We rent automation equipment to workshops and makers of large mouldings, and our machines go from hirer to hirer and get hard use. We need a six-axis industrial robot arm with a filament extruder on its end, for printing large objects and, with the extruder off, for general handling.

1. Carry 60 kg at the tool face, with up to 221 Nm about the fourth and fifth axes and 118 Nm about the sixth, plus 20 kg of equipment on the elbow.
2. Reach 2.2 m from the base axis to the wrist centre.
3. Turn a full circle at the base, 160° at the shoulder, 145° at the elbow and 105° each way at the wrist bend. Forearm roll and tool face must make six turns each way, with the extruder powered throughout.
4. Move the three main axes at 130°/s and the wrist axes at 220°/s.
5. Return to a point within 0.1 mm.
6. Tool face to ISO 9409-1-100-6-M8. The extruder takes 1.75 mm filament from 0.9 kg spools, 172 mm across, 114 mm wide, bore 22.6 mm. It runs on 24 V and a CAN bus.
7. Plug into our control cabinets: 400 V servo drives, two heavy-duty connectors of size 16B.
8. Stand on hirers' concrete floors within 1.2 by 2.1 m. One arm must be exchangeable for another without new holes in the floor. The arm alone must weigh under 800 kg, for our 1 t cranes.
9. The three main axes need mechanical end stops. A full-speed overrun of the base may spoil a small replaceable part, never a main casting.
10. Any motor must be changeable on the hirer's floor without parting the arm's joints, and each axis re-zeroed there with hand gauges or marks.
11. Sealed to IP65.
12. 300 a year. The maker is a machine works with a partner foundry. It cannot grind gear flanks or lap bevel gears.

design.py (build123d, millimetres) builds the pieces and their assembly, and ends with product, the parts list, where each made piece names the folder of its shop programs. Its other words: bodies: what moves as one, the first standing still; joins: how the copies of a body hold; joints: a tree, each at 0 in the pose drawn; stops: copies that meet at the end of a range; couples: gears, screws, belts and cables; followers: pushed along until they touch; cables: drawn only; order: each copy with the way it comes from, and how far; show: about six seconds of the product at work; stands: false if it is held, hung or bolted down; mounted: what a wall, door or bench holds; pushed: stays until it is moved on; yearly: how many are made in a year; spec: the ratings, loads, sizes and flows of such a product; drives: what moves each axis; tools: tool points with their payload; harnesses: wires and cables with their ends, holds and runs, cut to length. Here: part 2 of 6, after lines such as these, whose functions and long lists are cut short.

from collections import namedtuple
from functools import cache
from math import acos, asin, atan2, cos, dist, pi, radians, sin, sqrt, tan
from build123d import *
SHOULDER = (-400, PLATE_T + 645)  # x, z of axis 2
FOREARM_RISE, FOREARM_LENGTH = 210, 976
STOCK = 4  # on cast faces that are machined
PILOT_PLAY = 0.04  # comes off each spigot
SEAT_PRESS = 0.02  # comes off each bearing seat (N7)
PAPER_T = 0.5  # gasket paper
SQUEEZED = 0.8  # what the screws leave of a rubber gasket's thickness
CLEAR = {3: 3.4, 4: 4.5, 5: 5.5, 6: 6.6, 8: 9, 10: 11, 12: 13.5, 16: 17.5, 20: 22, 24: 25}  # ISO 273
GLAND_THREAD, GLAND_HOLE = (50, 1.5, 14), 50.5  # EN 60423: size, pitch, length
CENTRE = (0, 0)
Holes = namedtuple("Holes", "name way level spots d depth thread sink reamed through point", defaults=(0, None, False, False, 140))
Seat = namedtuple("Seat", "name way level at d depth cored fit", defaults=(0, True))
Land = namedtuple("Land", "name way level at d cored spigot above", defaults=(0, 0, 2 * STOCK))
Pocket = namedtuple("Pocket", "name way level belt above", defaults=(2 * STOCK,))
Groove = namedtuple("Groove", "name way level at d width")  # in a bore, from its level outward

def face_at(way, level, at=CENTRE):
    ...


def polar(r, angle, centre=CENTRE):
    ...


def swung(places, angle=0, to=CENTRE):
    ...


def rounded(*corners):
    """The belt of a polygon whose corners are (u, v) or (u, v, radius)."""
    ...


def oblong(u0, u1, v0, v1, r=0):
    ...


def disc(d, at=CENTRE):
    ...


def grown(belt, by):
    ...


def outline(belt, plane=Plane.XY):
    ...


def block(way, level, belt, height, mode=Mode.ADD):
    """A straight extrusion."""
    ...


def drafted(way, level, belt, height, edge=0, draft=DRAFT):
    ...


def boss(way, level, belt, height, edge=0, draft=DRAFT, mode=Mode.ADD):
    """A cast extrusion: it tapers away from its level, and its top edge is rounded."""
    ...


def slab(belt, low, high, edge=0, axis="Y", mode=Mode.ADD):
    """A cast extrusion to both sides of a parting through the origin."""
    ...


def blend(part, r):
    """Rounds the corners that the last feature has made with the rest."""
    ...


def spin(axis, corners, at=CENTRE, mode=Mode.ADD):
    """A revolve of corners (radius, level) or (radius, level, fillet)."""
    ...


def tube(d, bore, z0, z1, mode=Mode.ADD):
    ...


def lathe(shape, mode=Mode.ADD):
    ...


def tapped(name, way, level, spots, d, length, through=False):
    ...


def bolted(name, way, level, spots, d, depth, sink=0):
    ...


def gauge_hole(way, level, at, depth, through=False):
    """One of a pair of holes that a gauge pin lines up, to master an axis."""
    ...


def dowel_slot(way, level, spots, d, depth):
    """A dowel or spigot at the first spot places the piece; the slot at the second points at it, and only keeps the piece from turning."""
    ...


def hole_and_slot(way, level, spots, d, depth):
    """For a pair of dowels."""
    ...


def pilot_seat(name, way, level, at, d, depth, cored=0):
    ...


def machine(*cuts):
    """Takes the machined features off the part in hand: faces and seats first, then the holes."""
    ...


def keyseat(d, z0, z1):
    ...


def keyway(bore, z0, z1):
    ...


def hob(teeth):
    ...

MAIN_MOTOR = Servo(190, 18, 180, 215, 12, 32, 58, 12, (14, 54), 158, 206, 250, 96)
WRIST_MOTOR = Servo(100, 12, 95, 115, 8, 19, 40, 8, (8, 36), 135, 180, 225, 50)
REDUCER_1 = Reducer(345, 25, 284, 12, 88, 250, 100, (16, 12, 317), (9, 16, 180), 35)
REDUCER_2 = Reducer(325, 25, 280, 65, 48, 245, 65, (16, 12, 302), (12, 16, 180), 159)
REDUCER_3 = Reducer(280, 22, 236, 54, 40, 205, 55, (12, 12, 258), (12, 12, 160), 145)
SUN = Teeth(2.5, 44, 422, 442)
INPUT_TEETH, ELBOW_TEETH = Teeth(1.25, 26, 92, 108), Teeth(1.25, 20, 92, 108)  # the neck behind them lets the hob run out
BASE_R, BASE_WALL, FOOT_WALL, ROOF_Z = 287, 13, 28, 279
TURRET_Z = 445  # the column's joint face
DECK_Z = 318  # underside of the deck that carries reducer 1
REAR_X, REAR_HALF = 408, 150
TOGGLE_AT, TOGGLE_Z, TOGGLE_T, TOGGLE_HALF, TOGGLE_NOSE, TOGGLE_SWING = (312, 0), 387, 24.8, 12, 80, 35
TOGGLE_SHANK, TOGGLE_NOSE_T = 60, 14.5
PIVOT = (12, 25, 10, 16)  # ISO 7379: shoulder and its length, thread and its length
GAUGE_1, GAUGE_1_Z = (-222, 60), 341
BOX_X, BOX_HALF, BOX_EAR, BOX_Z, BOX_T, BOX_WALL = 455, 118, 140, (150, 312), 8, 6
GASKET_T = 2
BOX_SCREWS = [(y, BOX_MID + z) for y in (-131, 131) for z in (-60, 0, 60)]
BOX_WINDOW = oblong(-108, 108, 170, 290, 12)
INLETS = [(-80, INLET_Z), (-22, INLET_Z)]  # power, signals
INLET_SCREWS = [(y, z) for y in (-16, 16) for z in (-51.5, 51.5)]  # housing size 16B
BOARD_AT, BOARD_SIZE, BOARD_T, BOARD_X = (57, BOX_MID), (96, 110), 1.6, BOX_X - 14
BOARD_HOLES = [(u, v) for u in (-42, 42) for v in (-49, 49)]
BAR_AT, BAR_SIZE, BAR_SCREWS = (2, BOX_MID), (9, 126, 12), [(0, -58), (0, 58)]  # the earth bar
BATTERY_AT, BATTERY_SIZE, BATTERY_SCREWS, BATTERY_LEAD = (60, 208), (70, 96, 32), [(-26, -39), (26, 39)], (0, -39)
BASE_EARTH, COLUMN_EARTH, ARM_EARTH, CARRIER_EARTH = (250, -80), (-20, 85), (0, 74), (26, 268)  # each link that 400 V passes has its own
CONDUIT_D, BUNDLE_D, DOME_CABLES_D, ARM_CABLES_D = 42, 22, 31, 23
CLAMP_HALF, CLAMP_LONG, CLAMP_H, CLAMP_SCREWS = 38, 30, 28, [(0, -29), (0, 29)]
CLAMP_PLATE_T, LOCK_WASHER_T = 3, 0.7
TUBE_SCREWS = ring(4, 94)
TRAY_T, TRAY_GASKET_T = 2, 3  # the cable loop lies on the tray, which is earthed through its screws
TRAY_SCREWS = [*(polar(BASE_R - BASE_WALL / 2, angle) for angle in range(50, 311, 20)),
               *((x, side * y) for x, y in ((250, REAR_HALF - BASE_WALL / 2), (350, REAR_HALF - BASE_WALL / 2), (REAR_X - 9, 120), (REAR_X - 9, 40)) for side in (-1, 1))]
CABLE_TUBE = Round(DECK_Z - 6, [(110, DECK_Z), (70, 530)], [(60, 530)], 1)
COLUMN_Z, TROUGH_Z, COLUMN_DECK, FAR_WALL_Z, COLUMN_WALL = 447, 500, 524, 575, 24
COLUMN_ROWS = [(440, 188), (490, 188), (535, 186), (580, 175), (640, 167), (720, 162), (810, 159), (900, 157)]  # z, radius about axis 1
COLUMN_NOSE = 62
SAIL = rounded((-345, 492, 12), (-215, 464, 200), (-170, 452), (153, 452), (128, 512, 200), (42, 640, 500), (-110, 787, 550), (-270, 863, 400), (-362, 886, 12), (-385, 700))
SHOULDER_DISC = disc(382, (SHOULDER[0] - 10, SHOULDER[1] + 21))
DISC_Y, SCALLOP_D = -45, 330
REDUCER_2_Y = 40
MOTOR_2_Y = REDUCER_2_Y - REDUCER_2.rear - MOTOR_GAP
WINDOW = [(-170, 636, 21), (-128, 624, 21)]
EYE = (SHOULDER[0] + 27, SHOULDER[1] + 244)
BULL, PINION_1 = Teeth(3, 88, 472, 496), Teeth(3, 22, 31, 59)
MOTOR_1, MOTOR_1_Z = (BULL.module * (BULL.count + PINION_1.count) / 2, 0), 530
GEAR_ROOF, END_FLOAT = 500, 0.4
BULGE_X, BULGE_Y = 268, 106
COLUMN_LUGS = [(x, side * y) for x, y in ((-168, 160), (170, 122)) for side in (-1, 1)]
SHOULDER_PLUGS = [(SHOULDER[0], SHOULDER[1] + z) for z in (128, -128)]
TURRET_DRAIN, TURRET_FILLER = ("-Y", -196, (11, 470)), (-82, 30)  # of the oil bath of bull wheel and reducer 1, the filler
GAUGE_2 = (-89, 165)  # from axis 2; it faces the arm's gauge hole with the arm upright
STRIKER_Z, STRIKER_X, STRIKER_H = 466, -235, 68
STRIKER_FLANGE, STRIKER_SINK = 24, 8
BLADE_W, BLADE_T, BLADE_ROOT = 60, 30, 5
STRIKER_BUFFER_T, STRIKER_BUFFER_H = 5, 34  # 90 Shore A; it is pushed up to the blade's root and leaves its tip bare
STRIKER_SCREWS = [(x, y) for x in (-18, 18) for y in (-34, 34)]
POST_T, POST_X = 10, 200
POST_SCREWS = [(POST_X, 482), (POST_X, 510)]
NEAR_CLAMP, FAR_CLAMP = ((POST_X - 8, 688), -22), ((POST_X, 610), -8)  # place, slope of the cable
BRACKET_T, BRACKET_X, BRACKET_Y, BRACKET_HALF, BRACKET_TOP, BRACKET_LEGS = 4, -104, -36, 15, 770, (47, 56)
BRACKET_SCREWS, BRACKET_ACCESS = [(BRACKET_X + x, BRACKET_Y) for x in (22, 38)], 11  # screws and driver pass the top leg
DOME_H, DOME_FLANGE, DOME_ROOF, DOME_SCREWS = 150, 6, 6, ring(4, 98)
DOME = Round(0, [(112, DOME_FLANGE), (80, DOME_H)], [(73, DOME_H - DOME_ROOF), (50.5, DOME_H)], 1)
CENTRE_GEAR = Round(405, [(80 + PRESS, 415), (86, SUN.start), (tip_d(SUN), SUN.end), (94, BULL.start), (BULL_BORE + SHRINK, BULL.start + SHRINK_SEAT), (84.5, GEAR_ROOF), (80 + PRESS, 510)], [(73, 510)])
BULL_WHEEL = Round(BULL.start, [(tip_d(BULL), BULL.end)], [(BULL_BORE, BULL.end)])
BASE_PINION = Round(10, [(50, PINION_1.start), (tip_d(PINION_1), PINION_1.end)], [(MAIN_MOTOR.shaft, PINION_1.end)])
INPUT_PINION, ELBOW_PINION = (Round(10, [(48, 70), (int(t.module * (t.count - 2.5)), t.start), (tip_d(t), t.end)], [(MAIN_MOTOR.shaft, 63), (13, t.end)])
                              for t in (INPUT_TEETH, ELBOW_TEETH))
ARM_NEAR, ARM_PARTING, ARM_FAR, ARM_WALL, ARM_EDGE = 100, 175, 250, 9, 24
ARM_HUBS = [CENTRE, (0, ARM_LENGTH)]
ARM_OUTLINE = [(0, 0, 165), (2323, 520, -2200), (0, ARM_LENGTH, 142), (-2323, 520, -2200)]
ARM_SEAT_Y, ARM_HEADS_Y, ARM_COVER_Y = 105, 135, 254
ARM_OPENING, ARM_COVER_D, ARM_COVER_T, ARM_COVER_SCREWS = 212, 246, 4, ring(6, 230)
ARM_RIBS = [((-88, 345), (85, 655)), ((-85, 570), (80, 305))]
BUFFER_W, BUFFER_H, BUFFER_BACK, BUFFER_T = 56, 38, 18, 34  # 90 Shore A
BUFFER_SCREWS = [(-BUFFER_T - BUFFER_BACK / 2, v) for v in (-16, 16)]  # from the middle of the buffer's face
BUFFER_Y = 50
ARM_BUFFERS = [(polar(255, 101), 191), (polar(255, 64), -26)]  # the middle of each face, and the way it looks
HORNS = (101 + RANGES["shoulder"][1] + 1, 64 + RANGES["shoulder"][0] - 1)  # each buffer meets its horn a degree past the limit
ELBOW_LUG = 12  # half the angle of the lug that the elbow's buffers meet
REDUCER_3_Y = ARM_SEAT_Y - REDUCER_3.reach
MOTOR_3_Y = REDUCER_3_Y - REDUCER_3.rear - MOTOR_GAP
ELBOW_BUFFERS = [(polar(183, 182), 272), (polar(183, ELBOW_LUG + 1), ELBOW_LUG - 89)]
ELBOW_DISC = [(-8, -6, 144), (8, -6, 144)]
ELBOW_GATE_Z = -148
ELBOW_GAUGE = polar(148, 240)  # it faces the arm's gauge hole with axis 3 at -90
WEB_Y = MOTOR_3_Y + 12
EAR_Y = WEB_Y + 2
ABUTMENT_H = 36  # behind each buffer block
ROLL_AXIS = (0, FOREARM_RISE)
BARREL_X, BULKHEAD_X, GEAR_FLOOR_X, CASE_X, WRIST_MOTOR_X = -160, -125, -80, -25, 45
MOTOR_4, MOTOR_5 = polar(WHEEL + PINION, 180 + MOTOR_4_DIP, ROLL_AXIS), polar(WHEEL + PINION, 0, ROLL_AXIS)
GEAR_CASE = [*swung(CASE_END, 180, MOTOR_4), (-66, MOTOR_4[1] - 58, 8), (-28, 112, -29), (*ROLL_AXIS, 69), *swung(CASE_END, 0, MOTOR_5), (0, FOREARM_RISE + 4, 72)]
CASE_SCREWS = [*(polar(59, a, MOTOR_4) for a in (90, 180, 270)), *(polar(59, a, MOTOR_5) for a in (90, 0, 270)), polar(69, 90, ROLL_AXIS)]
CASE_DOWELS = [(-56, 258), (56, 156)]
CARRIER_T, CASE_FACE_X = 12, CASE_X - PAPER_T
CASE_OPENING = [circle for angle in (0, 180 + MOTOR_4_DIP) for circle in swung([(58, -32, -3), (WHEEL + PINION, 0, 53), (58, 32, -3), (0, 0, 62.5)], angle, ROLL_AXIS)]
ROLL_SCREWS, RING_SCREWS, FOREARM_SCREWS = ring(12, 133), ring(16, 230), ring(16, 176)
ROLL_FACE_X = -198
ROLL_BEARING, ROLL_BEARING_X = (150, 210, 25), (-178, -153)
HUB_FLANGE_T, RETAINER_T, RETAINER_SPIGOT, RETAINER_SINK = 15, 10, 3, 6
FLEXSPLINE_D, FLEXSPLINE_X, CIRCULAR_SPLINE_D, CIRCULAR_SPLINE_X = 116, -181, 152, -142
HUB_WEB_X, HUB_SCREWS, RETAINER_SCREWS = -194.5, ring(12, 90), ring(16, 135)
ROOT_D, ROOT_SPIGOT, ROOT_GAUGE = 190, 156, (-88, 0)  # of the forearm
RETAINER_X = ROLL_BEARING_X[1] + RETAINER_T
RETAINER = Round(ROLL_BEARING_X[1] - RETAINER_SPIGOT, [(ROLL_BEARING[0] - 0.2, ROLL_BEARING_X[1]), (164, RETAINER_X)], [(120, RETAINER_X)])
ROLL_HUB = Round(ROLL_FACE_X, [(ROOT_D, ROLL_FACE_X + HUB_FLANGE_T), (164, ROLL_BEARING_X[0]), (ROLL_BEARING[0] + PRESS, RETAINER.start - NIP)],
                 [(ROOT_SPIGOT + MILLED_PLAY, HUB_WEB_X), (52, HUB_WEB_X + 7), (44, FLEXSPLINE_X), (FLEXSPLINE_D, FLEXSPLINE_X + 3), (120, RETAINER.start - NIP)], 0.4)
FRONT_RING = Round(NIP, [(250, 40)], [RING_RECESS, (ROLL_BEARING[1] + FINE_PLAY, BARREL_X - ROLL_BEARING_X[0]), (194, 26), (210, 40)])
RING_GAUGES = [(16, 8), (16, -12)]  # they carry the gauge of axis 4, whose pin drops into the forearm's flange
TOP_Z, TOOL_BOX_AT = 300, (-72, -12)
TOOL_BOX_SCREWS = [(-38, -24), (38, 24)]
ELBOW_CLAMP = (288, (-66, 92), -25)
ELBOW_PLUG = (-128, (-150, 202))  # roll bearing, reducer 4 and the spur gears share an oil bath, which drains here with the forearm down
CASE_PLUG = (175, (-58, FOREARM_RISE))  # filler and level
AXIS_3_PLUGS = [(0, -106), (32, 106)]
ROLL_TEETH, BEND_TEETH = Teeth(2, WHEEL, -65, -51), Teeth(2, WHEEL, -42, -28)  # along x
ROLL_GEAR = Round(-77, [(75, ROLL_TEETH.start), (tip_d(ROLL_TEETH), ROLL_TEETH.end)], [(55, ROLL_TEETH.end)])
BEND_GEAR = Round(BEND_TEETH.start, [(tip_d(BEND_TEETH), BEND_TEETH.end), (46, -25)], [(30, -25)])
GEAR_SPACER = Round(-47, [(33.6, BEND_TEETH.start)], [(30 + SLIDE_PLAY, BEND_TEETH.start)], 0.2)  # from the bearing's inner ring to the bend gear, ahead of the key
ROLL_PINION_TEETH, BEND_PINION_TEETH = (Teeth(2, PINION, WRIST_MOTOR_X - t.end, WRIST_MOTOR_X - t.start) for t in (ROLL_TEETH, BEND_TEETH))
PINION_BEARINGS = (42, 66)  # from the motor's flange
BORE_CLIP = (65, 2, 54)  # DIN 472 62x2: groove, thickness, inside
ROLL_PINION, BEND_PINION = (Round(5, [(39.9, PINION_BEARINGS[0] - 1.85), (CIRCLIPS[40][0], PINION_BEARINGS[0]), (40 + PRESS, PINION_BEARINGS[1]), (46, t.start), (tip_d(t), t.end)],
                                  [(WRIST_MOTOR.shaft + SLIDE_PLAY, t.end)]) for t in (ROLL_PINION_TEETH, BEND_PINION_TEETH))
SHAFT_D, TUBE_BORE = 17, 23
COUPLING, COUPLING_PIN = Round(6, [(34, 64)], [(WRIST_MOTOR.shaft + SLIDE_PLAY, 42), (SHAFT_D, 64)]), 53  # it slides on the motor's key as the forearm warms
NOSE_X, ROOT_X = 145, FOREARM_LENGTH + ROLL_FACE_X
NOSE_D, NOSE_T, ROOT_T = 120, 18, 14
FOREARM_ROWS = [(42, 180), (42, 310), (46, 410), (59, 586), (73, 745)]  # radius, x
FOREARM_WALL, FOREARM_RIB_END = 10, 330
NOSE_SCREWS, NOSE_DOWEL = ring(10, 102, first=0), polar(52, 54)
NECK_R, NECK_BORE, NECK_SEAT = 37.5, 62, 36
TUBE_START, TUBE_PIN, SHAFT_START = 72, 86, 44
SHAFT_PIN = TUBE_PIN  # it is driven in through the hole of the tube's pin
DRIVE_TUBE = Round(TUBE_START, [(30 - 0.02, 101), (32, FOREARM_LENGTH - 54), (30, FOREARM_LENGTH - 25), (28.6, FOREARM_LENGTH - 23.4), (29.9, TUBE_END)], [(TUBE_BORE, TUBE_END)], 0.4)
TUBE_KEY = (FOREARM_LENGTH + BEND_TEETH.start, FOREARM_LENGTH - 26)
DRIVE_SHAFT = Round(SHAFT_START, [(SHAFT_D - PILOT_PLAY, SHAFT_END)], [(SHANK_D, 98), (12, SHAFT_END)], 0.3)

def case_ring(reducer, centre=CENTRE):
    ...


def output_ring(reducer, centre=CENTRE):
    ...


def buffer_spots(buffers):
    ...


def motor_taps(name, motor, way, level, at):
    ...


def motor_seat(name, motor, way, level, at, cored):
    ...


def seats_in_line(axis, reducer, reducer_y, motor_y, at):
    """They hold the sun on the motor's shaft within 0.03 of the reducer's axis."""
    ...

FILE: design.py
TOGGLE, TOGGLE_TOP = ([(0, 0, TOGGLE_HALF - 1), (14, 0, TOGGLE_HALF), (end, 0, TOGGLE_HALF), (14, 0, TOGGLE_HALF)] for end in (TOGGLE_NOSE, TOGGLE_SHANK))
TOGGLE_BORE = Holes("pivot", "+Z", TOGGLE_T, [CENTRE], PIVOT[0] + 0.1, TOGGLE_T, reamed=True, through=True)


def make_stop_toggle():
    with BuildPart() as toggle:
        extrude(outline(TOGGLE), TOGGLE_NOSE_T)
        extrude(outline(TOGGLE_TOP), TOGGLE_T)
        machine(TOGGLE_BORE)
    return toggle.part


def tray_outline(rim=0):
    with BuildSketch() as sketch:
        Circle(BASE_R)
        add(outline(oblong(200, REAR_X, -REAR_HALF, REAR_HALF, 14)))
        with Locations(*TRAY_SCREWS):
            Circle(CLEAR[5] / 2, mode=Mode.SUBTRACT)
        if rim:
            Circle(BASE_R - rim, mode=Mode.SUBTRACT)
            add(outline(oblong(200, REAR_X - 18, rim - REAR_HALF, REAR_HALF - rim, 20)), mode=Mode.SUBTRACT)
    return sketch.sketch


def make_cable_tray():
    with BuildPart() as tray:
        extrude(tray_outline(), TRAY_T)
    return tray.part


def make_tray_gasket():
    with BuildPart() as gasket:
        extrude(tray_outline(BASE_WALL), TRAY_GASKET_T)
    return gasket.part


CABLE_TUBE_HOLES = bolted("flange screws", "-Z", CABLE_TUBE.start, TUBE_SCREWS, 6, DECK_Z - CABLE_TUBE.start)


def make_cable_tube():
    with BuildPart() as guard:
        lathe(CABLE_TUBE)
        machine(CABLE_TUBE_HOLES)
    return guard.part


def folded(points, t):
    """The section of a sheet, bent square with an inner radius of t; the metal lies left of the line through the points."""
    ways = [(Vector(b) - Vector(a)).normalized() for a, b in zip(points, points[1:])]
    right, left = [], []
    for point, before, after in zip(points, [None, *ways], [*ways, None]):
        shift = sum((Vector(-w.Y, w.X) for w in (before, after) if w is not None), Vector()) * t
        turn = 0 if before is None or after is None else round(before.cross(after).Z)
        right.append((*point, t * abs(turn) * (3 + turn) / 2))
        left.append((point[0] + shift.X, point[1] + shift.Y, t * abs(turn) * (3 - turn) / 2))
    return rounded(*right, *left[::-1])


BOX_FOOT_X = REAR_X + SQUEEZED * GASKET_T
BOX_FLANGE = oblong(-BOX_EAR, BOX_EAR, BOX_Z[0] - 4, BOX_Z[1] + 4, 12)
BOX_PADS = [*(disc(16, at) for at in swung(BOARD_HOLES, to=BOARD_AT)), swung(oblong(-6, 6, -66, 66, 5), to=BAR_AT)]
BOX_CUTS = [
    Pocket("joint face", "-X", BOX_FOOT_X, grown(BOX_FLANGE, 2), STOCK),
    *[Pocket("pad", "-X", BOARD_X, swung(oblong(-9, 9, -9, 9, 6.5), to=at), 3) for at in swung(BOARD_HOLES, to=BOARD_AT)],
    Pocket("earth pad", "-X", BOARD_X, grown(BOX_PADS[-1], 1), 3),
    Pocket("inlet face", "+X", BOX_X, oblong(-BOX_HALF, BOX_HALF, *BOX_Z, 11), STOCK + 1),
    *[Pocket("inlet opening", "+X", BOX_X - BOX_T - 0.5, oblong(y - 17.5, y + 17.5, z - 43, z + 43, 3.2), BOX_T + 0.5) for y, z in INLETS],
    tapped("inlet screws", "+X", BOX_X, [spot for at in INLETS for spot in swung(INLET_SCREWS, to=at)], 4, BOX_T, True),
    tapped("battery box screws", "+X", BOX_X, swung(BATTERY_SCREWS, to=BATTERY_AT), 5, BOX_T, True),
    Holes("battery lead", "+X", BOX_X, swung([BATTERY_LEAD], to=BATTERY_AT), 13, BOX_T, through=True),
]
BOX_HOLES = bolted("flange screws", "+X", BOX_FOOT_X + BOX_T, BOX_SCREWS, 6, BOX_T + 3)
BOX_TAPS = [tapped("board screws", "-X", BOARD_X, swung(BOARD_HOLES, to=BOARD_AT), 3, 8), tapped("earth bar screws", "-X", BOARD_X, swung(BAR_SCREWS, to=BAR_AT), 4, 9.5)]
BOX_SHELL, BOX_PARTING = oblong(-BOX_HALF, BOX_HALF, *BOX_Z, 14), BOX_FOOT_X - 3


def box_body():
    with BuildPart() as box:
        boss("+X", BOX_PARTING, BOX_FLANGE, BOX_T + 3)
        boss("+X", BOX_PARTING, BOX_SHELL, BOX_X + 3 - BOX_PARTING, 10)
        blend(box, 2)
    return box.part


def box_room():
    with BuildPart() as room:
        boss("+X", BOX_PARTING, grown(BOX_SHELL, -BOX_WALL), BOX_X - BOX_T - BOX_PARTING, 4)
        for pad in BOX_PADS:
            boss("-X", BOX_X - BOX_T, pad, BOX_X - BOX_T - BOARD_X + 2, mode=Mode.SUBTRACT)
    return room.part


def make_connector_box():
    with BuildPart() as box:
        add(box_body())
        add(box_room(), mode=Mode.SUBTRACT)
        machine(BOX_HOLES, *BOX_CUTS, *BOX_TAPS)
    return box.part


def make_box_gasket():
    with BuildPart() as gasket:
        extrude(outline(BOX_FLANGE), GASKET_T)
        extrude(outline(BOX_WINDOW), GASKET_T, mode=Mode.SUBTRACT)
        machine(bolted("screws", "+Z", GASKET_T, BOX_SCREWS, 6, GASKET_T))
    return gasket.part


def make_encoder_board():
    with BuildPart() as board:
        with BuildSketch():
            Rectangle(*BOARD_SIZE)
            with Locations(*BOARD_HOLES):
                Circle(3.2 / 2, mode=Mode.SUBTRACT)
        extrude(amount=BOARD_T)
    return board.part


CLAMP = oblong(-CLAMP_LONG / 2, CLAMP_LONG / 2, -CLAMP_HALF, CLAMP_HALF, 4)
CLAMP_HOLES = bolted("screws", "-Z", 0, CLAMP_SCREWS, 6, CLAMP_H)


def make_clamp_half():
    with BuildPart() as half:
        extrude(outline(CLAMP), CLAMP_H)
        block("+X", -CLAMP_LONG / 2, disc(CONDUIT_D, (0, CLAMP_H)), CLAMP_LONG, Mode.SUBTRACT)
        machine(CLAMP_HOLES)
    return half.part


def make_clamp_plate():
    with BuildPart() as plate:
        extrude(outline(CLAMP), CLAMP_PLATE_T)
        machine(CLAMP_HOLES)
    return plate.part


# ================================================================ Column

DOME_PAD = oblong(BRACKET_X - 2, 80, -58, 58, 8)


def column_shell(wall=0):
    """A drop in plan, from the turret forward to the shoulder, drawn in above the deck."""
    with BuildPart() as shell:
        loft([outline([(0, 0, r - wall), (SHOULDER[0], 0, COLUMN_NOSE - wall)], Plane.XY.offset(z)) for z, r in COLUMN_ROWS])
    return shell.part


@cache
def column_room():
    """The open trough between the high near wall and the low far one, with the window in the near wall."""
    with BuildPart() as room:
        add(column_shell(COLUMN_WALL))
        split(bisect_by=Plane.XY.offset(COLUMN_DECK - 2))
        block("-Y", 200, disc(SCALLOP_D + 2 * COLUMN_WALL, SHOULDER), 400, Mode.SUBTRACT)
        boss("+Z", COLUMN_DECK - 4, oblong(64, 200, -98, 98, 12), MOTOR_1_Z + STOCK - COLUMN_DECK + 4, mode=Mode.SUBTRACT)
        boss("+Z", COLUMN_DECK - 4, DOME_PAD, MOTOR_1_Z + STOCK - COLUMN_DECK + 3, mode=Mode.SUBTRACT)
        boss("+Z", COLUMN_DECK - 4, disc(26, COLUMN_EARTH), 4 + STOCK, mode=Mode.SUBTRACT)
        add(rear_horn(), mode=Mode.SUBTRACT)
        block("-Y", 200, oblong(-480, -300, SHOULDER[1], 920), 400, Mode.SUBTRACT)
        boss("-Z", COLUMN_DECK, [(-172, -84, 16), (-172, 84, 16), (-250, 56, 16), (-250, -56, 16)], COLUMN_DECK - TROUGH_Z, 8, 3)
        boss("-Y", -70, grown(WINDOW, 1), 110)
    return room.part


def horn(angle, side):
    """A stop horn on the shoulder disc: its face lies at that angle, its body to that side of it."""
    corners = [(150, 0), (275, 0, 8), (275, side * 34, 10), (215, side * 44, 60), (140, side * 95)]
    return swung(rounded(*corners[::side]), angle, SHOULDER)


def horn_tip(angle, side):
    """It stands out to the far side, so that the whole buffer bears on it."""
    corners = [(212, 0, 6), (275, 0, 8), (275, side * 34, 10), (212, side * 40, 6)]
    return drafted("+Y", 0, swung(rounded(*corners[::side]), angle, SHOULDER), BUFFER_Y + 2, 3)


def rear_horn():
    """In the trough."""
    return drafted("+Y", 0, horn(HORNS[1], -1), REDUCER_2_Y - 8, 5) + horn_tip(HORNS[1], -1)


def reducer_well(reducer, face, centre=CENTRE):
    """As cast: the well that is bored for a reducer, and the hole for its pinion."""
    floor, r = face - reducer.rear - 3, reducer.pilot / 2 - STOCK
    with BuildPart() as well:
        spin("Y", [(0, floor - 65), (50, floor - 65), (52, floor), (r - 1, floor, 3), (r + 1.5, face + 40), (0, face + 40)], centre)
    return well.part


@cache
def column_body():
    """The column as the two halves of the mould form it, without what cores take out."""
    with BuildPart() as column:
        boss("-Y", 0, SAIL, 200, draft=1)
        boss("+Y", 0, rounded((-345, 492, 12), (-215, 464, 200), (-170, 452), (120, 452), (40, FAR_WALL_Z, 60), (-385, FAR_WALL_Z)), 200, draft=1)
        add(column_shell(), mode=Mode.INTERSECT)
        spin("Y", [(0, DISC_Y), (SCALLOP_D / 2 - 4, DISC_Y, 10), (SCALLOP_D / 2 + 6, -200), (0, -200)], SHOULDER, Mode.SUBTRACT)
        spin("Y", [(0, REDUCER_2_Y - 4), (182, REDUCER_2_Y - 4, 6), (188, 200), (0, 200)], SHOULDER, Mode.SUBTRACT)
        slab(SHOULDER_DISC, DISC_Y, REDUCER_2_Y - 4, 9)
        boss("+Y", 0, disc(REDUCER_2.d + 6, SHOULDER), REDUCER_2_Y + STOCK)
        slab(horn(HORNS[0], 1), -28, REDUCER_2_Y - 8, 5)
        blend(column, 8)
        add([horn_tip(HORNS[0], 1), rear_horn()])
        boss("-Y", 0, [(*EYE, 24), (EYE[0] - 30, EYE[1] - 62, 24), (EYE[0] + 26, EYE[1] - 66, 24)], 40, 5)
        boss("-Y", 0, swung(oblong(-106, -72, 150, 208, 8), to=SHOULDER), 50, 3)  # pad for the gauge
        boss("-Y", 0, swung(oblong(-99, 99, -116, 116, 14), to=SHOULDER), STOCK - MOTOR_2_Y)
        blend(column, 5)
        for at in SHOULDER_PLUGS:
            boss("-Y", 0, disc(38, at), STOCK - MOTOR_2_Y)
        spin("Z", [(0, COLUMN_Z), (200, COLUMN_Z, 3), (200, COLUMN_Z + 18, 6), (180, COLUMN_Z + 26), (0, COLUMN_Z + 26)])
        for x, y in COLUMN_LUGS:
            block("+Z", COLUMN_Z, [(x, y, 24), (x * 0.7, y * 0.7, 36)], 22)
        slab(oblong(62, BULGE_X, COLUMN_Z - 2, MOTOR_1_Z + STOCK + 3, 12), -BULGE_Y - STOCK, BULGE_Y + STOCK, 4)
        way, y, at = TURRET_DRAIN
        boss(way, 0.75 * y, disc(34, at), 0.25 * abs(y) + STOCK)
        slab(oblong(STRIKER_X - 40, STRIKER_X + 40, STRIKER_Z - STOCK, 500, 6), -54, 72, 3)
        add(name_pad())
        block("-Z", COLUMN_Z + 1, disc(REDUCER_1.d + 4), COLUMN_Z + 1 - TURRET_Z + STOCK)
        for a, b in ((100, 124), (134, 164)):  # pockets on the far side of the disc
            boss("-Y", REDUCER_2_Y, [(*polar(189, a, SHOULDER), 11), (*polar(189, b, SHOULDER), 11)], REDUCER_2_Y - 2, 6, 3, Mode.SUBTRACT)
    return column.part


def name_pad():
    """A raised frame."""
    frame = oblong(-88, 38, 550, 602, 10)
    with BuildPart() as pad:
        boss("-Y", -120, frame, 90)
        boss("+Y", -210, grown(frame, -6), 90, mode=Mode.SUBTRACT)
        add(column_shell(-3), mode=Mode.INTERSECT)
    return pad.part


def gear_room():
    """Under the deck: the room of the bull wheel and of its pinion, and two pockets beside this."""
    with BuildPart() as room:
        spin("Z", [(0, 400), (REDUCER_1.pilot / 2 - STOCK, 400), (REDUCER_1.pilot / 2 - STOCK, GEAR_ROOF + 2, 3), (62, GEAR_ROOF + 2), (58, GEAR_ROOF - STOCK), (32, GEAR_ROOF - STOCK), (32, 560), (0, 560)])
        spin("Z", [(0, 452), (41, 452, 3), (41, 560), (0, 560)], MOTOR_1)
        for side in (-1, 1):
            boss("+Z", 430, [(186, side * 66, 13), (234, side * 34, 14), (236, side * 68, 14)][::side], GEAR_ROOF - 436, 6)
    return room.part


@cache
def column_casting():
    with BuildPart() as column:
        add(column_body())
        add(column_room(), mode=Mode.SUBTRACT)
        add(gear_room(), mode=Mode.SUBTRACT)
        add(reducer_well(REDUCER_2, REDUCER_2_Y, SHOULDER), mode=Mode.SUBTRACT)
    return column.part


COLUMN_SEATS = seats_in_line(2, REDUCER_2, REDUCER_2_Y, MOTOR_2_Y, SHOULDER)
COLUMN_CUTS = [
    Land("turret face", "-Z", TURRET_Z, CENTRE, REDUCER_1.d + 12, 270),
    pilot_seat("reducer 1 pilot", "-Z", TURRET_Z, CENTRE, REDUCER_1.pilot, REDUCER_1.rear + 1, 274),
    Land("bearing boss", "-Z", GEAR_ROOF, CENTRE, 130, 62),
    Seat("centre gear bearing", "-Z", GEAR_ROOF, CENTRE, 100 - SEAT_PRESS, 10 + END_FLOAT, 62),
    Seat("tube seal", "-Z", GEAR_ROOF + 10 + END_FLOAT, CENTRE, 85, 9 - END_FLOAT, 62),
    Seat("tube passage", "-Z", GEAR_ROOF + 19, CENTRE, 72, 11, 62, False),
    Pocket("striker pad", "-Z", STRIKER_Z, oblong(STRIKER_X - 48, STRIKER_X + 37, -66, 84, 11), STRIKER_Z - COLUMN_Z + 3),
    tapped("reducer 1 screws", "-Z", TURRET_Z, case_ring(REDUCER_1), 12, 23),
    tapped("striker screws", "-Z", STRIKER_Z, swung(STRIKER_SCREWS, to=(STRIKER_X, 0)), 16, 22),
    Holes("lifting holes", "-Z", COLUMN_Z, COLUMN_LUGS, 14, 22, through=True),
    Pocket("motor 1 face", "+Z", MOTOR_1_Z, oblong(56, 280, -116, 116, 11)),
    *motor_seat("motor 1", MAIN_MOTOR, "+Z", MOTOR_1_Z, MOTOR_1, 80),
    Pocket("gate", "+X", BULGE_X - 2, oblong(-90, 90, 440, 540)),
    Pocket("dome pad", "+Z", MOTOR_1_Z, grown(DOME_PAD, 3), STOCK),
    Land("earth boss", "+Z", COLUMN_DECK, COLUMN_EARTH, 40),
    tapped("earth screw", "+Z", COLUMN_DECK, [COLUMN_EARTH], 6, 14),
    tapped("bracket screws", "+Z", MOTOR_1_Z, BRACKET_SCREWS, 6, 14),
    tapped("dome screws", "+Z", MOTOR_1_Z, DOME_SCREWS, 5, 11),
    tapped("oil filler", "+Z", MOTOR_1_Z, [TURRET_FILLER], 12, MOTOR_1_Z - GEAR_ROOF - 2, True),
    Land("reducer 2 face", "+Y", REDUCER_2_Y, SHOULDER, REDUCER_2.d + 12, 268),
    Land("motor 2 face", "-Y", MOTOR_2_Y, SHOULDER, 304, 98),
    *COLUMN_SEATS,
    motor_taps("motor 2", MAIN_MOTOR, "-Y", MOTOR_2_Y, SHOULDER),
    gauge_hole("-Y", -50, *swung([GAUGE_2], to=SHOULDER), 54, True),
    tapped("reducer 2 screws", "+Y", REDUCER_2_Y, case_ring(REDUCER_2, SHOULDER), 12, 23),
    tapped("grease plugs", "-Y", MOTOR_2_Y, SHOULDER_PLUGS, 12, 32, True),
    Holes("lifting eye", "-Y", -40, [EYE], 20, 40, through=True),
    Land("plug seat", *TURRET_DRAIN, 40),
    Holes("oil drain", *TURRET_DRAIN[:2], [TURRET_DRAIN[2]], 12, 62, 16, through=True),
    gauge_hole("-Z", STRIKER_Z, GAUGE_1, TROUGH_Z - STRIKER_Z + 2, True),  # it also drains the trough
    *[cut for way, y in (("-Y", -BULGE_Y), ("+Y", BULGE_Y)) for cut in (
        Pocket("post pad", way, y, oblong(POST_X - 26, POST_X + 26, 470, 550, 11), STOCK + 1), tapped("post screws", way, y, POST_SCREWS, 8, 18))],
]


def make_column():
    with BuildPart() as column:
        add(column_casting())
        machine(*COLUMN_CUTS)
    return column.part


STRIKER, STRIKER_BLADE = oblong(-36, 36, -50, 50, 12), [(side * (BLADE_W - BLADE_T) / 2, 0, BLADE_T / 2) for side in (-1, 1)]
STRIKER_HOLES = bolted("screws", "+Z", STRIKER_FLANGE, STRIKER_SCREWS, 16, STRIKER_FLANGE, STRIKER_SINK)


def make_striker():
    with BuildPart() as striker:
        extrude(outline(STRIKER), STRIKER_FLANGE)
        extrude(outline(STRIKER_BLADE), STRIKER_H)
        blend(striker, BLADE_ROOT)
        machine(STRIKER_HOLES)
    return striker.part


def make_striker_buffer():
    with BuildPart() as buffer:
        extrude(outline(grown(STRIKER_BLADE, STRIKER_BUFFER_T)), STRIKER_BUFFER_H)
        extrude(outline(STRIKER_BLADE), STRIKER_BUFFER_H, mode=Mode.SUBTRACT)
    return buffer.part


def make_centre_gear():
    with BuildPart() as gear:
        lathe(CENTRE_GEAR)
        hob(SUN)
    return gear.part


def make_bull_wheel():
    with BuildPart() as wheel:
        lathe(BULL_WHEEL)
        hob(BULL)
    return wheel.part


def keyway_end(blank):
    """In a blind bore it stops short of the floor, to leave room for the chips."""
    return blank.bore[0][1] - 7 * (len(blank.bore) > 1)


def keyed_gear(blank, teeth):
    with BuildPart() as gear:
        lathe(blank)
        hob(teeth)
        keyway(blank.bore[0][0], blank.start, keyway_end(blank))
    return gear.part


def make_base_pinion():
    return keyed_gear(BASE_PINION, PINION_1)


def make_input_pinion():
    return keyed_gear(INPUT_PINION, INPUT_TEETH)


def make_elbow_pinion():
    return keyed_gear(ELBOW_PINION, ELBOW_TEETH)


def post_taps(clamp):
    return tapped("clamp screws", "+Z", POST_T, swung(CLAMP_SCREWS, clamp[1], clamp[0]), 6, POST_T, True)


def cable_post(clamp):
    at, slope = clamp
    with BuildPart() as post:
        extrude(outline(oblong(POST_X - 16, POST_X + 16, 472, at[1], 6)), POST_T)
        extrude(outline(swung(oblong(-22, 22, -42, 42, 8), slope, at)), POST_T)
        machine(bolted("foot screws", "+Z", POST_T, POST_SCREWS, 8, POST_T), post_taps(clamp))
    return post.part


def make_near_post():
    return cable_post(NEAR_CLAMP)


def make_far_post():
    return cable_post(FAR_CLAMP)


def make_cable_bracket():
    foot, top = (BRACKET_X + leg for leg in BRACKET_LEGS)
    with BuildPart() as bracket:
        block("+Y", BRACKET_Y - BRACKET_HALF, folded([(top, BRACKET_TOP), (BRACKET_X, BRACKET_TOP), (BRACKET_X, MOTOR_1_Z), (foot, MOTOR_1_Z)], BRACKET_T), 2 * BRACKET_HALF)
        machine(bolted("foot screws", "+Z", MOTOR_1_Z + BRACKET_T, BRACKET_SCREWS, 6, BRACKET_T),
                Holes("driver's way", "+Z", BRACKET_TOP, BRACKET_SCREWS, BRACKET_ACCESS, BRACKET_T, through=True))
    return bracket.part


DOME_HOLES = bolted("screws", "-Z", 0, DOME_SCREWS, 5, DOME_FLANGE)


def make_cable_dome():
    with BuildPart() as dome:
        lathe(DOME)
        machine(DOME_HOLES)
    return dome.part


def make_dome_gasket():
    with BuildPart() as gasket:
        tube(DOME.outer[0][0], DOME.bore[0][0], 0, PAPER_T)
        machine(DOME_HOLES)
    return gasket.part


# ================================================================ Upper arm

ARM_GAUGES, ARM_GAUGE_Y = [GAUGE_2, *swung([ELBOW_GAUGE], to=ARM_HUBS[1])], ARM_NEAR - 9


@cache
def arm_body():
    with BuildPart() as arm:
        boss("-Y", ARM_PARTING, ARM_OUTLINE, ARM_PARTING - ARM_NEAR - 1, ARM_EDGE)
        boss("+Y", ARM_PARTING, ARM_OUTLINE, ARM_FAR - ARM_PARTING, ARM_EDGE)
        for hub, reducer in zip(ARM_HUBS, (REDUCER_2, REDUCER_3)):
            boss("-Y", ARM_NEAR + 20, disc(reducer.output + 28, hub), 20 + STOCK)
            boss("+Y", ARM_FAR - 20, disc(ARM_COVER_D + 4, hub), ARM_COVER_Y + STOCK - ARM_FAR + 20)
            blend(arm, 3)
        add([drafted("-Y", ARM_NEAR + 2, [(*a, 12), (*b, 12)], 12, 4, 20) for a, b in ARM_RIBS])
        blend(arm, 3)
        for at in ((-59, 455), (32, 451)):
            boss("-Y", ARM_NEAR + 2, disc(20, at), 7, 2, 10)
            blend(arm, 3)
        for pad in (oblong(-50, 42, 604, 636, 8), oblong(-62, 40, 308, 340, 8)):
            boss("-Y", ARM_NEAR + 2, pad, 4, 1, 10)
            blend(arm, 2)
            boss("+Y", ARM_NEAR - 2, grown(pad, -5), 2.5, draft=10, mode=Mode.SUBTRACT)  # each is a raised frame
        boss("-Y", ARM_NEAR + 2, disc(40, (70, 683)), 12, 3, 10)
        blend(arm, 2)
        lug = [polar(r, 270 + side * ELBOW_LUG, ARM_HUBS[1]) for r, side in ((210, -1), (210, 1), (159, 1), (159, -1))]
        boss("-Y", ARM_NEAR + 2, rounded(*[(*at, 6) for at in lug]), ARM_NEAR - BUFFER_Y - 2, 3)
        blend(arm, 8)
        lug = [polar(r, angle) for r, angle in ((227, 67), (296, 69), (296, 96), (227, 98))]
        boss("-Y", ARM_NEAR + 6, rounded(*[(*at, 8) for at in lug]), ARM_NEAR + 6 - BUFFER_Y + BUFFER_H, 3)
        blend(arm, 8)
        for at in ARM_GAUGES:
            boss("-Y", ARM_NEAR + 2, disc(26, at), ARM_NEAR + 2 - ARM_GAUGE_Y, 2, 10)
    return arm.part


@cache
def arm_room():
    """The hollow, with an opening on the far side of each hub."""
    inner = grown(ARM_OUTLINE, -ARM_WALL)
    with BuildPart() as room:
        boss("-Y", ARM_PARTING, inner, ARM_PARTING - ARM_NEAR - 1 - ARM_WALL, ARM_EDGE - ARM_WALL)
        boss("+Y", ARM_PARTING, inner, ARM_FAR - ARM_PARTING - ARM_WALL, ARM_EDGE - ARM_WALL)
        for hub, (_, _, r) in zip(ARM_HUBS, ARM_OUTLINE[::2]):
            spin("Y", [(0, ARM_NEAR), (r + 30, ARM_NEAR), (r - 4, ARM_HEADS_Y - 3), (106, ARM_HEADS_Y - 3), (102, ARM_HEADS_Y + 3), (66, ARM_HEADS_Y + 3), (54, ARM_NEAR + 20), (0, ARM_NEAR + 20)], hub, Mode.SUBTRACT)
            block("+Y", ARM_PARTING, disc(ARM_OPENING - 2 * STOCK, hub), ARM_COVER_Y + STOCK - ARM_PARTING)
    return room.part

ARM_CUTS = [
    *[cut for hub, reducer in zip(ARM_HUBS, (REDUCER_2, REDUCER_3)) for cut in (
        Land("hub face", "-Y", ARM_NEAR, hub, reducer.output + 34),
        pilot_seat("reducer pilot", "-Y", ARM_NEAR, hub, reducer.output, ARM_SEAT_Y - ARM_NEAR),
        bolted("reducer screws", "-Y", ARM_SEAT_Y, output_ring(reducer, hub), reducer.output_screws[1], ARM_HEADS_Y - ARM_SEAT_Y + 3),
        Land("cover face", "+Y", ARM_COVER_Y, hub, ARM_COVER_D + 10, ARM_OPENING - 10),
        Seat("opening", "+Y", ARM_COVER_Y, hub, ARM_OPENING, 20, ARM_OPENING - 10, False),
        Land("screw seats", "+Y", ARM_HEADS_Y, hub, ARM_OPENING - 2, 120, above=STOCK),
        tapped("cover screws", "+Y", ARM_COVER_Y, swung(ARM_COVER_SCREWS, to=hub), 6, 17, True))],
    *[Pocket("buffer seat", "-Y", BUFFER_Y, swung(oblong(-BUFFER_T - BUFFER_BACK, 0, -46, 50, 11), heading, at), BUFFER_H + 1) for at, heading in ARM_BUFFERS],
    tapped("buffer screws", "-Y", BUFFER_Y, buffer_spots(ARM_BUFFERS), 8, 18),
    Holes("transport lock", "-Y", ARM_NEAR - 10, [(70, 683)], 20, 10, point=118),
    Holes("hole in the lug", "-Y", BUFFER_Y + 4, [(0, 676)], 20, 20, point=118),
    *[gauge_hole("-Y", ARM_GAUGE_Y, at, 11) for at in ARM_GAUGES],
]
ARM_EARTH_TAP = tapped("earth screw", "+Y", ARM_HEADS_Y, [ARM_EARTH], 6, 14)
ARM_DRAIN = tapped("breather and drain", "-Z", -ARM_OUTLINE[0][2], [(0, ARM_PARTING)], 8, ARM_WALL + 1, True)  # at the bottom of the lower hub


def make_upper_arm():
    with BuildPart() as arm:
        add(arm_body())
        add(arm_room(), mode=Mode.SUBTRACT)
        machine(*ARM_CUTS, ARM_EARTH_TAP, ARM_DRAIN)
    return arm.part


def cover_ring(bore, t):
    with BuildPart() as cover:
        with BuildSketch():
            Circle(ARM_COVER_D / 2)
            Circle(bore / 2, mode=Mode.SUBTRACT)
            with Locations(*ARM_COVER_SCREWS):
                Circle(CLEAR[6] / 2, mode=Mode.SUBTRACT)
        extrude(amount=t)
    return cover.part


def make_arm_cover():
    return cover_ring(GLAND_HOLE, ARM_COVER_T)


def make_arm_gasket():
    return cover_ring(ARM_OPENING, GASKET_T)


BUFFER_HOLES = bolted("screws", "+Z", BUFFER_H, BUFFER_SCREWS, 8, BUFFER_H, 8.5)
BUFFER_TAPS = tapped("screws", "-Z", 0, BUFFER_SCREWS, 8, 20)


def buffer_block(holes):
    with BuildPart() as back:
        extrude(outline(oblong(-BUFFER_T - BUFFER_BACK, -BUFFER_T, -BUFFER_W / 2, BUFFER_W / 2)), BUFFER_H)
        machine(holes)
    return back.part


def make_buffer_block():
    return buffer_block(BUFFER_HOLES)


def make_elbow_buffer_block():
    return buffer_block(BUFFER_TAPS)


def make_buffer():
    with BuildPart() as buffer:
        extrude(outline(oblong(-BUFFER_T, 0, -BUFFER_W / 2, BUFFER_W / 2)), BUFFER_H)
    return buffer.part


# ================================================================ Elbow housing

def about_buffer(at, heading, *corners):
    """An outline whose corners are counted from the back of a buffer block: forward, and toward axis 3."""
    side = 1 if at[0] < 0 else -1
    return swung(rounded(*[(u - BUFFER_T - BUFFER_BACK, v * side, r) for u, v, r in corners][::side]), heading, at)


EAR = [(22, -32, 8), (22, 80, 8), (-46, 80, 8), (-22, -32, 8)]
ABUTMENT = [(STOCK, -30, 3), (STOCK, 38, 3), (-35, 38, 6), (-20.5, -30, 7)]
EAR_SEAT = [(32, -44, 11), (32, 72, 11), (0, 72, 11), (0, -44, 11)]


@cache
def elbow_body():
    with BuildPart() as elbow:
        slab(ELBOW_DISC, MOTOR_3_Y + 10, REDUCER_3_Y + STOCK, 5)
        slab(rounded((-146, 0, 4), (-30, 60, 10), (-30, 175, 6), (-157, 175, 6), (-157, 90, 60)), WEB_Y, REDUCER_3_Y - 3, 3)
        blend(elbow, 3)
        boss("-Y", 0, oblong(-98, 98, -98, 98, 14), STOCK - MOTOR_3_Y)
        blend(elbow, 5)
        for at in AXIS_3_PLUGS:
            boss("-Y", 0, disc(34, at), STOCK - MOTOR_3_Y)
        for buffer in ELBOW_BUFFERS:
            slab(about_buffer(*buffer, *EAR), EAR_Y, REDUCER_3_Y + STOCK)
            boss("+Y", BUFFER_Y, about_buffer(*buffer, *ABUTMENT), ABUTMENT_H, 2)
        slab([(*ELBOW_GAUGE, 11), (ELBOW_GAUGE[0] * 0.75, ELBOW_GAUGE[1] * 0.75, 34)], WEB_Y - 4, REDUCER_3_Y - 3, 2)
        spin("X", [(0, BARREL_X - STOCK), (125, BARREL_X - STOCK), (125, -140, 4), (97, -132, 10), (88, -86, 6), (0, -84)], ROLL_AXIS)
        blend(elbow, 5)
        boss("-X", CASE_X + STOCK, GEAR_CASE, CASE_X + STOCK - GEAR_FLOOR_X + 9, 7, 1)
        slab(oblong(-134, CASE_X, 250, TOP_Z + STOCK + 1, 6), -52, 28, 3)
        boss("+Z", 255, swung(oblong(-19, 19, -42, 42, 10), ELBOW_CLAMP[2], ELBOW_CLAMP[1]), ELBOW_CLAMP[0] + STOCK - 255)
        boss("-Y", 0, [(*ELBOW_PLUG[1], 16), (-138, ELBOW_PLUG[1][1], 16)], STOCK - ELBOW_PLUG[0])
        boss("-Y", -60, [(x, ELBOW_PLUG[1][1], 13) for x in (-138, GEAR_FLOOR_X)], 56, 6)  # the rib from that boss to the gear case
        boss("+Y", CASE_PLUG[0] - 12, disc(30, CASE_PLUG[1]), 12 + STOCK)
        boss("-Y", 70, [(-123, 100, 15), (-102, 118, 13)], 69, 6, 2, Mode.SUBTRACT)  # a pocket in the web's far side
    return elbow.part


@cache
def elbow_room():
    """The well of reducer 4 and the room of the spur gears."""
    with BuildPart() as room:
        spin("X", [(0, BARREL_X - STOCK), (87, BARREL_X - STOCK), (87, CIRCULAR_SPLINE_X - STOCK), (72, CIRCULAR_SPLINE_X - STOCK), (72, BULKHEAD_X - STOCK),
                   (45, BULKHEAD_X - STOCK), (45, -100), (62, -98, 4), (62, CASE_X + STOCK), (0, CASE_X + STOCK)], ROLL_AXIS)
        for at in (MOTOR_4, MOTOR_5):
            spin("X", [(0, GEAR_FLOOR_X), (52.5, GEAR_FLOOR_X, 4), (52.5, CASE_X + STOCK), (0, CASE_X + STOCK)], at)
    return room.part


@cache
def elbow_casting():
    with BuildPart() as elbow:
        add(elbow_body())
        add(elbow_room(), mode=Mode.SUBTRACT)
        add(reducer_well(REDUCER_3, REDUCER_3_Y), mode=Mode.SUBTRACT)
    return elbow.part


ELBOW_SEATS = seats_in_line(3, REDUCER_3, REDUCER_3_Y, MOTOR_3_Y, CENTRE)
ROLL_SEATS = [Seat("roll bearing seat", "-X", BARREL_X, ROLL_AXIS, ROLL_BEARING[1], ROLL_BEARING_X[1] - BARREL_X, 172),
              Seat("reducer 4 pilot", "-X", CIRCULAR_SPLINE_X, ROLL_AXIS, CIRCULAR_SPLINE_D, BULKHEAD_X - CIRCULAR_SPLINE_X, 88)]
ELBOW_CUTS = [
    Pocket("reducer 3 face", "+Y", REDUCER_3_Y, grown(ELBOW_DISC, 2), STOCK + 1),
    *[Pocket("buffer seat", "+Y", BUFFER_Y, about_buffer(*buffer, *EAR_SEAT), ABUTMENT_H + 1) for buffer in ELBOW_BUFFERS],
    tapped("reducer 3 screws", "+Y", REDUCER_3_Y, case_ring(REDUCER_3), 12, 26),
    bolted("buffer screws", "-Y", EAR_Y, buffer_spots(ELBOW_BUFFERS), 8, BUFFER_Y - EAR_Y),
    Pocket("motor 3 face", "-Y", MOTOR_3_Y, oblong(-104, 104, -128, 102, 11)),
    *ELBOW_SEATS,
    motor_taps("motor 3", MAIN_MOTOR, "-Y", MOTOR_3_Y, CENTRE),
    gauge_hole("-Y", WEB_Y - 4, ELBOW_GAUGE, REDUCER_3_Y + 4 - WEB_Y, True),
    Land("filler seat", "-Y", MOTOR_3_Y, AXIS_3_PLUGS[1], 40),
    tapped("drain and filler", "-Y", MOTOR_3_Y, AXIS_3_PLUGS, 12, 32, True),
    Land("oil filler seat", "+Y", *CASE_PLUG, 40),
    Holes("oil filler", "+Y", CASE_PLUG[0], [CASE_PLUG[1]], 12, 20, 16, through=True),
    Land("plug seat", "-Y", *ELBOW_PLUG, 60),
    Holes("oil drain", "-Y", ELBOW_PLUG[0], [ELBOW_PLUG[1]], 12, 44, 16, through=True),
    Land("barrel face", "-X", BARREL_X, ROLL_AXIS, 256, 172),
    Land("drain boss", "-X", BARREL_X, (ELBOW_PLUG[0], ELBOW_PLUG[1][1]), 44),
    ROLL_SEATS[0],
    Seat("retainer room", "-X", ROLL_BEARING_X[1], ROLL_AXIS, 182, CIRCULAR_SPLINE_X - ROLL_BEARING_X[1], 142, False),
    ROLL_SEATS[1],
    tapped("front ring screws", "-X", BARREL_X, swung(RING_SCREWS, to=ROLL_AXIS), 8, 17),
    tapped("reducer 4 screws", "-X", BULKHEAD_X, swung(ROLL_SCREWS, to=ROLL_AXIS), 8, 19),
    Pocket("gear case face", "+X", CASE_FACE_X, grown(GEAR_CASE, 2), STOCK + 1),
    tapped("carrier screws", "+X", CASE_FACE_X, CASE_SCREWS, 6, 15),
    Holes("carrier dowels", "+X", CASE_FACE_X, CASE_DOWELS, 6, 11, reamed=True),
    Pocket("gate", "-Z", ELBOW_GATE_Z, oblong(-40, 40, -60, 60)),
    Pocket("top pad", "+Z", TOP_Z, oblong(-127, CASE_X + 10, -58, 34, 11), 12),
    Land("clamp pad", "+Z", ELBOW_CLAMP[0], ELBOW_CLAMP[1], 96),
    tapped("box screws", "+Z", TOP_Z, swung(TOOL_BOX_SCREWS, to=TOOL_BOX_AT), 5, 11),
    tapped("clamp screws", "+Z", ELBOW_CLAMP[0], swung(CLAMP_SCREWS, ELBOW_CLAMP[2], ELBOW_CLAMP[1]), 6, 14),
]


def make_elbow_housing():
    with BuildPart() as elbow:
        add(elbow_casting())
        machine(*ELBOW_CUTS)
    return elbow.part


WRIST_MOTORS, CARRIER_ENDS = [MOTOR_4, MOTOR_5, ROLL_AXIS], [(MOTOR_4, 180), (MOTOR_5, 0)]
BEARING_BOSS_X = WRIST_MOTOR_X - PINION_BEARINGS[0] + 7
CARRIER_CUTS = [
    Pocket("joint face", "-X", CASE_X, oblong(-180, 180, 120, 295, 40)),
    bolted("screws", "-X", CASE_X, CASE_SCREWS, 6, CARRIER_T),
    *hole_and_slot("-X", CASE_X, CASE_DOWELS, 6, 9),
    Pocket("motor face", "+X", WRIST_MOTOR_X, oblong(-165, 165, 135, 284, 11)),
    tapped("earth screw", "+X", WRIST_MOTOR_X, [CARRIER_EARTH], 6, 14),
    *[cut for at in WRIST_MOTORS for cut in motor_seat("motor", WRIST_MOTOR, "+X", WRIST_MOTOR_X, at, 78)],
    *[cut for at in (MOTOR_4, MOTOR_5) for cut in (  # in line with the motors' pilots
        Land("bearing boss", "+X", BEARING_BOSS_X, at, 72, 50, above=STOCK),
        Seat("pinion bearings", "+X", BEARING_BOSS_X, at, 62 - SEAT_PRESS, BEARING_BOSS_X - WRIST_MOTOR_X + PINION_BEARINGS[1], 50),
        Seat("shoulder", "+X", WRIST_MOTOR_X - PINION_BEARINGS[1], at, 57, 4.5, 50, False),
        Groove("circlip groove", "+X", WRIST_MOTOR_X - PINION_BEARINGS[0], at, BORE_CLIP[0], BORE_CLIP[1] + 0.15))],
]


def carrier_waist(at, heading):
    """What a core takes off round an outer motor's axis: it leaves a round neck behind the square flange."""
    low, high = CASE_X + CARRIER_T + 3, WRIST_MOTOR_X - 24
    with BuildPart() as waist:
        spin("X", [(50, low, 4), (90, low), (90, high), (50, high, 4)], at)
        block("+X", low, swung(oblong(-24, 100, -100, 100), heading, at), high - low, Mode.INTERSECT)
    return waist.part


@cache
def carrier_casting():
    with BuildPart() as carrier:
        boss("+X", CASE_X - STOCK, GEAR_CASE, CARRIER_T + STOCK, 2)
        (y0, z0), (y1, z1), half = MOTOR_4, MOTOR_5, WRIST_MOTOR.square / 2 + 2
        pad = rounded((y0 - half, z0 - half, 12), (y0 + half, z0 - half, 8), (y0 + half + 8, z1 - half, 8), (y1 + half, z1 - half, 12),
                      (y1 + half, z1 + half, 12), (-half, z1 + half, 8), (-half - 8, z0 + half, 8), (y0 - half, z0 + half, 12))
        boss("+X", CASE_X - STOCK, pad, WRIST_MOTOR_X + 2 * STOCK - CASE_X, draft=1.2)
        blend(carrier, 2)
        add([carrier_waist(*end) for end in CARRIER_ENDS], mode=Mode.SUBTRACT)
        boss("+X", CASE_X - STOCK, swung([(0, 0, 12), (0, -16, 12)], to=CARRIER_EARTH), WRIST_MOTOR_X + 2 * STOCK - CASE_X, draft=1.2)
        for at, neck, floor in zip(WRIST_MOTORS, (25, 25, 34), (BEARING_BOSS_X + 3, BEARING_BOSS_X + 3, CASE_X + 19)):
            spin("X", [(0, CASE_X - STOCK), (neck, CASE_X - STOCK), (neck + 1, floor), (43, floor, 4), (44.5, WRIST_MOTOR_X + STOCK), (0, WRIST_MOTOR_X + STOCK)], at, Mode.SUBTRACT)
    return carrier.part


def make_motor_carrier():
    with BuildPart() as carrier:
        add(carrier_casting())
        machine(*CARRIER_CUTS)
    return carrier.part


def make_case_gasket():
    with BuildPart() as gasket:
        extrude(outline(GEAR_CASE), PAPER_T)
        extrude(outline(CASE_OPENING), PAPER_T, mode=Mode.SUBTRACT)
        machine(bolted("screws and dowels", "+Z", PAPER_T, CASE_SCREWS + CASE_DOWELS, 6, PAPER_T))
    return gasket.part


FRONT_RING_HOLES = [bolted("screws", "+Z", 40, RING_SCREWS, 8, 40), *(gauge_hole("-X", -FRONT_RING.outer[0][0] / 2, (-v, z), 9) for z, v in RING_GAUGES)]


def make_front_ring():
    with BuildPart() as front:
        lathe(FRONT_RING)
        machine(*FRONT_RING_HOLES)
    return front.part


ROLL_HUB_CUTS = [
    tapped("forearm screws", "-Z", ROLL_FACE_X, FOREARM_SCREWS, 6, HUB_FLANGE_T, True),
    bolted("flexspline screws", "-Z", HUB_WEB_X, HUB_SCREWS, 8, FLEXSPLINE_X - HUB_WEB_X),
    tapped("retainer screws", "+Z", ROLL_HUB.outer[-1][1], RETAINER_SCREWS, 6, 15),
]


def make_roll_hub():
    with BuildPart() as hub:
        lathe(ROLL_HUB)
        machine(*ROLL_HUB_CUTS)
    return hub.part


RETAINER_HOLES = bolted("screws", "+Z", RETAINER_X, RETAINER_SCREWS, 6, RETAINER_X - RETAINER.start, RETAINER_SINK)


def make_bearing_retainer():
    with BuildPart() as retainer:
        lathe(RETAINER)
        machine(RETAINER_HOLES)
    return retainer.part


def make_roll_gear():
    return keyed_gear(ROLL_GEAR, ROLL_TEETH)


def make_bend_gear():
    return keyed_gear(BEND_GEAR, BEND_TEETH)


def make_gear_spacer():
    with BuildPart() as spacer:
        lathe(GEAR_SPACER)
    return spacer.part


def make_roll_pinion():
    return keyed_gear(ROLL_PINION, ROLL_PINION_TEETH)


def make_bend_pinion():
    return keyed_gear(BEND_PINION, BEND_PINION_TEETH)


def pin_hole(d, z, pin=5):
    """A hole for a pin across a shaft or hub of diameter d."""
    return Holes("cross pin", "+Y", d / 2, [(0, z)], pin, d, through=True)


def make_coupling():
    with BuildPart() as coupling:
        lathe(COUPLING)
        keyway(COUPLING.bore[0][0], COUPLING.start, COUPLING.bore[-1][1])
        machine(pin_hole(34, COUPLING_PIN))
    return coupling.part


# ================================================================ Forearm

def forearm_tube(wall):
    with BuildPart() as body:
        with BuildSketch():
            with BuildLine():
                line = Spline([(x, r - wall) for r, x in FOREARM_ROWS[1:]], tangents=[(1, 0), (1, 0.09)])
                Polyline(line @ 1, (ROOT_X - 10, (line @ 1).Y + 2), (ROOT_X - 10, 0), (NOSE_X + 8, 0), (NOSE_X + 8, (line @ 0).Y), line @ 0)
            make_face()
        revolve(axis=Axis.X)
    return body.part


def root_flange():
    with BuildPart() as flange:
        block("+X", ROOT_X - 30, disc(ROOT_D), 50)
        slab(oblong(ROOT_X - ROOT_T - STOCK, ROOT_X + 3 + STOCK, -110, 110), -110, 110, axis="Z", mode=Mode.INTERSECT)
    return flange.part


def forearm_rib():
    with BuildPart() as rib:
        loft([outline(oblong(-5, 5, 32, top, 3), face_at("+X", x)) for x, top in ((NOSE_X + NOSE_T - 2, 54), (FOREARM_RIB_END, 41))])
    return rib.part


@cache
def forearm_body():
    with BuildPart() as forearm:
        add(forearm_tube(0))
        spin("X", [(0, NOSE_X - 9), (35, NOSE_X - 9), (35, NOSE_X - 3), (NOSE_D / 2, NOSE_X - 3), (NOSE_D / 2, NOSE_X + NOSE_T, 2), (0, NOSE_X + NOSE_T)])
        blend(forearm, 3)
        spin("X", [(0, ROOT_X - 40), (71, ROOT_X - 40), (77, ROOT_X - ROOT_T - 8, 6), (82, ROOT_X - ROOT_T - 1), (0, ROOT_X - ROOT_T - 1)])
        add(root_flange())
        rib = forearm_rib()
        with Locations(*[Rot(360 * k / len(NOSE_SCREWS), 0, 0) for k in range(len(NOSE_SCREWS))]):
            add(rib)
    return forearm.part


@cache
def forearm_room():
    with BuildPart() as room:
        add(forearm_tube(FOREARM_WALL))
        block("+X", NOSE_X - 10, disc(48), 20)
        block("+X", ROOT_X - 12, disc(126), 22)
    return room.part


FOREARM_CUTS = [
    Land("root spigot end", "+X", ROOT_X + 3, CENTRE, ROOT_D + 6, 124),
    Land("root face", "+X", ROOT_X, CENTRE, ROOT_D + 12, spigot=ROOT_SPIGOT - PILOT_PLAY, above=3),
    bolted("root screws", "+X", ROOT_X, FOREARM_SCREWS, 6, ROOT_T + 4),
    gauge_hole("+X", ROOT_X, ROOT_GAUGE, ROOT_T + 4, True)._replace(d=6),
    Land("nose spigot end", "-X", NOSE_X - 6, CENTRE, 76, 46),
    Land("nose face", "-X", NOSE_X, CENTRE, NOSE_D + 6, spigot=NECK_BORE - PILOT_PLAY, above=6),
    bolted("nose screws", "-X", NOSE_X, NOSE_SCREWS, 6, NOSE_T),
    dowel_slot("-X", NOSE_X, [CENTRE, NOSE_DOWEL], 6, 10),
]
ROOT_BACK = Land("screw seats", "-X", ROOT_X - ROOT_T, CENTRE, ROOT_D + 6, spigot=163, above=6)


def make_forearm():
    with BuildPart() as forearm:
        add(forearm_body())
        add(forearm_room(), mode=Mode.SUBTRACT)
        machine(*FOREARM_CUTS, ROOT_BACK)
    return forearm.part


def make_drive_tube():
    with BuildPart() as shaft:
        lathe(DRIVE_TUBE)
        machine(keyseat(30, *TUBE_KEY), pin_hole(30, TUBE_PIN, 6))
    return shaft.part


DRIVE_SHAFT_PINS = [pin_hole(SHAFT_D, z) for z in (SHAFT_PIN, FOREARM_LENGTH + WRIST_MOTOR_X - COUPLING_PIN)]


def make_drive_shaft():
    with BuildPart() as shaft:
        lathe(DRIVE_SHAFT)
        machine(*DRIVE_SHAFT_PINS)
    return shaft.part
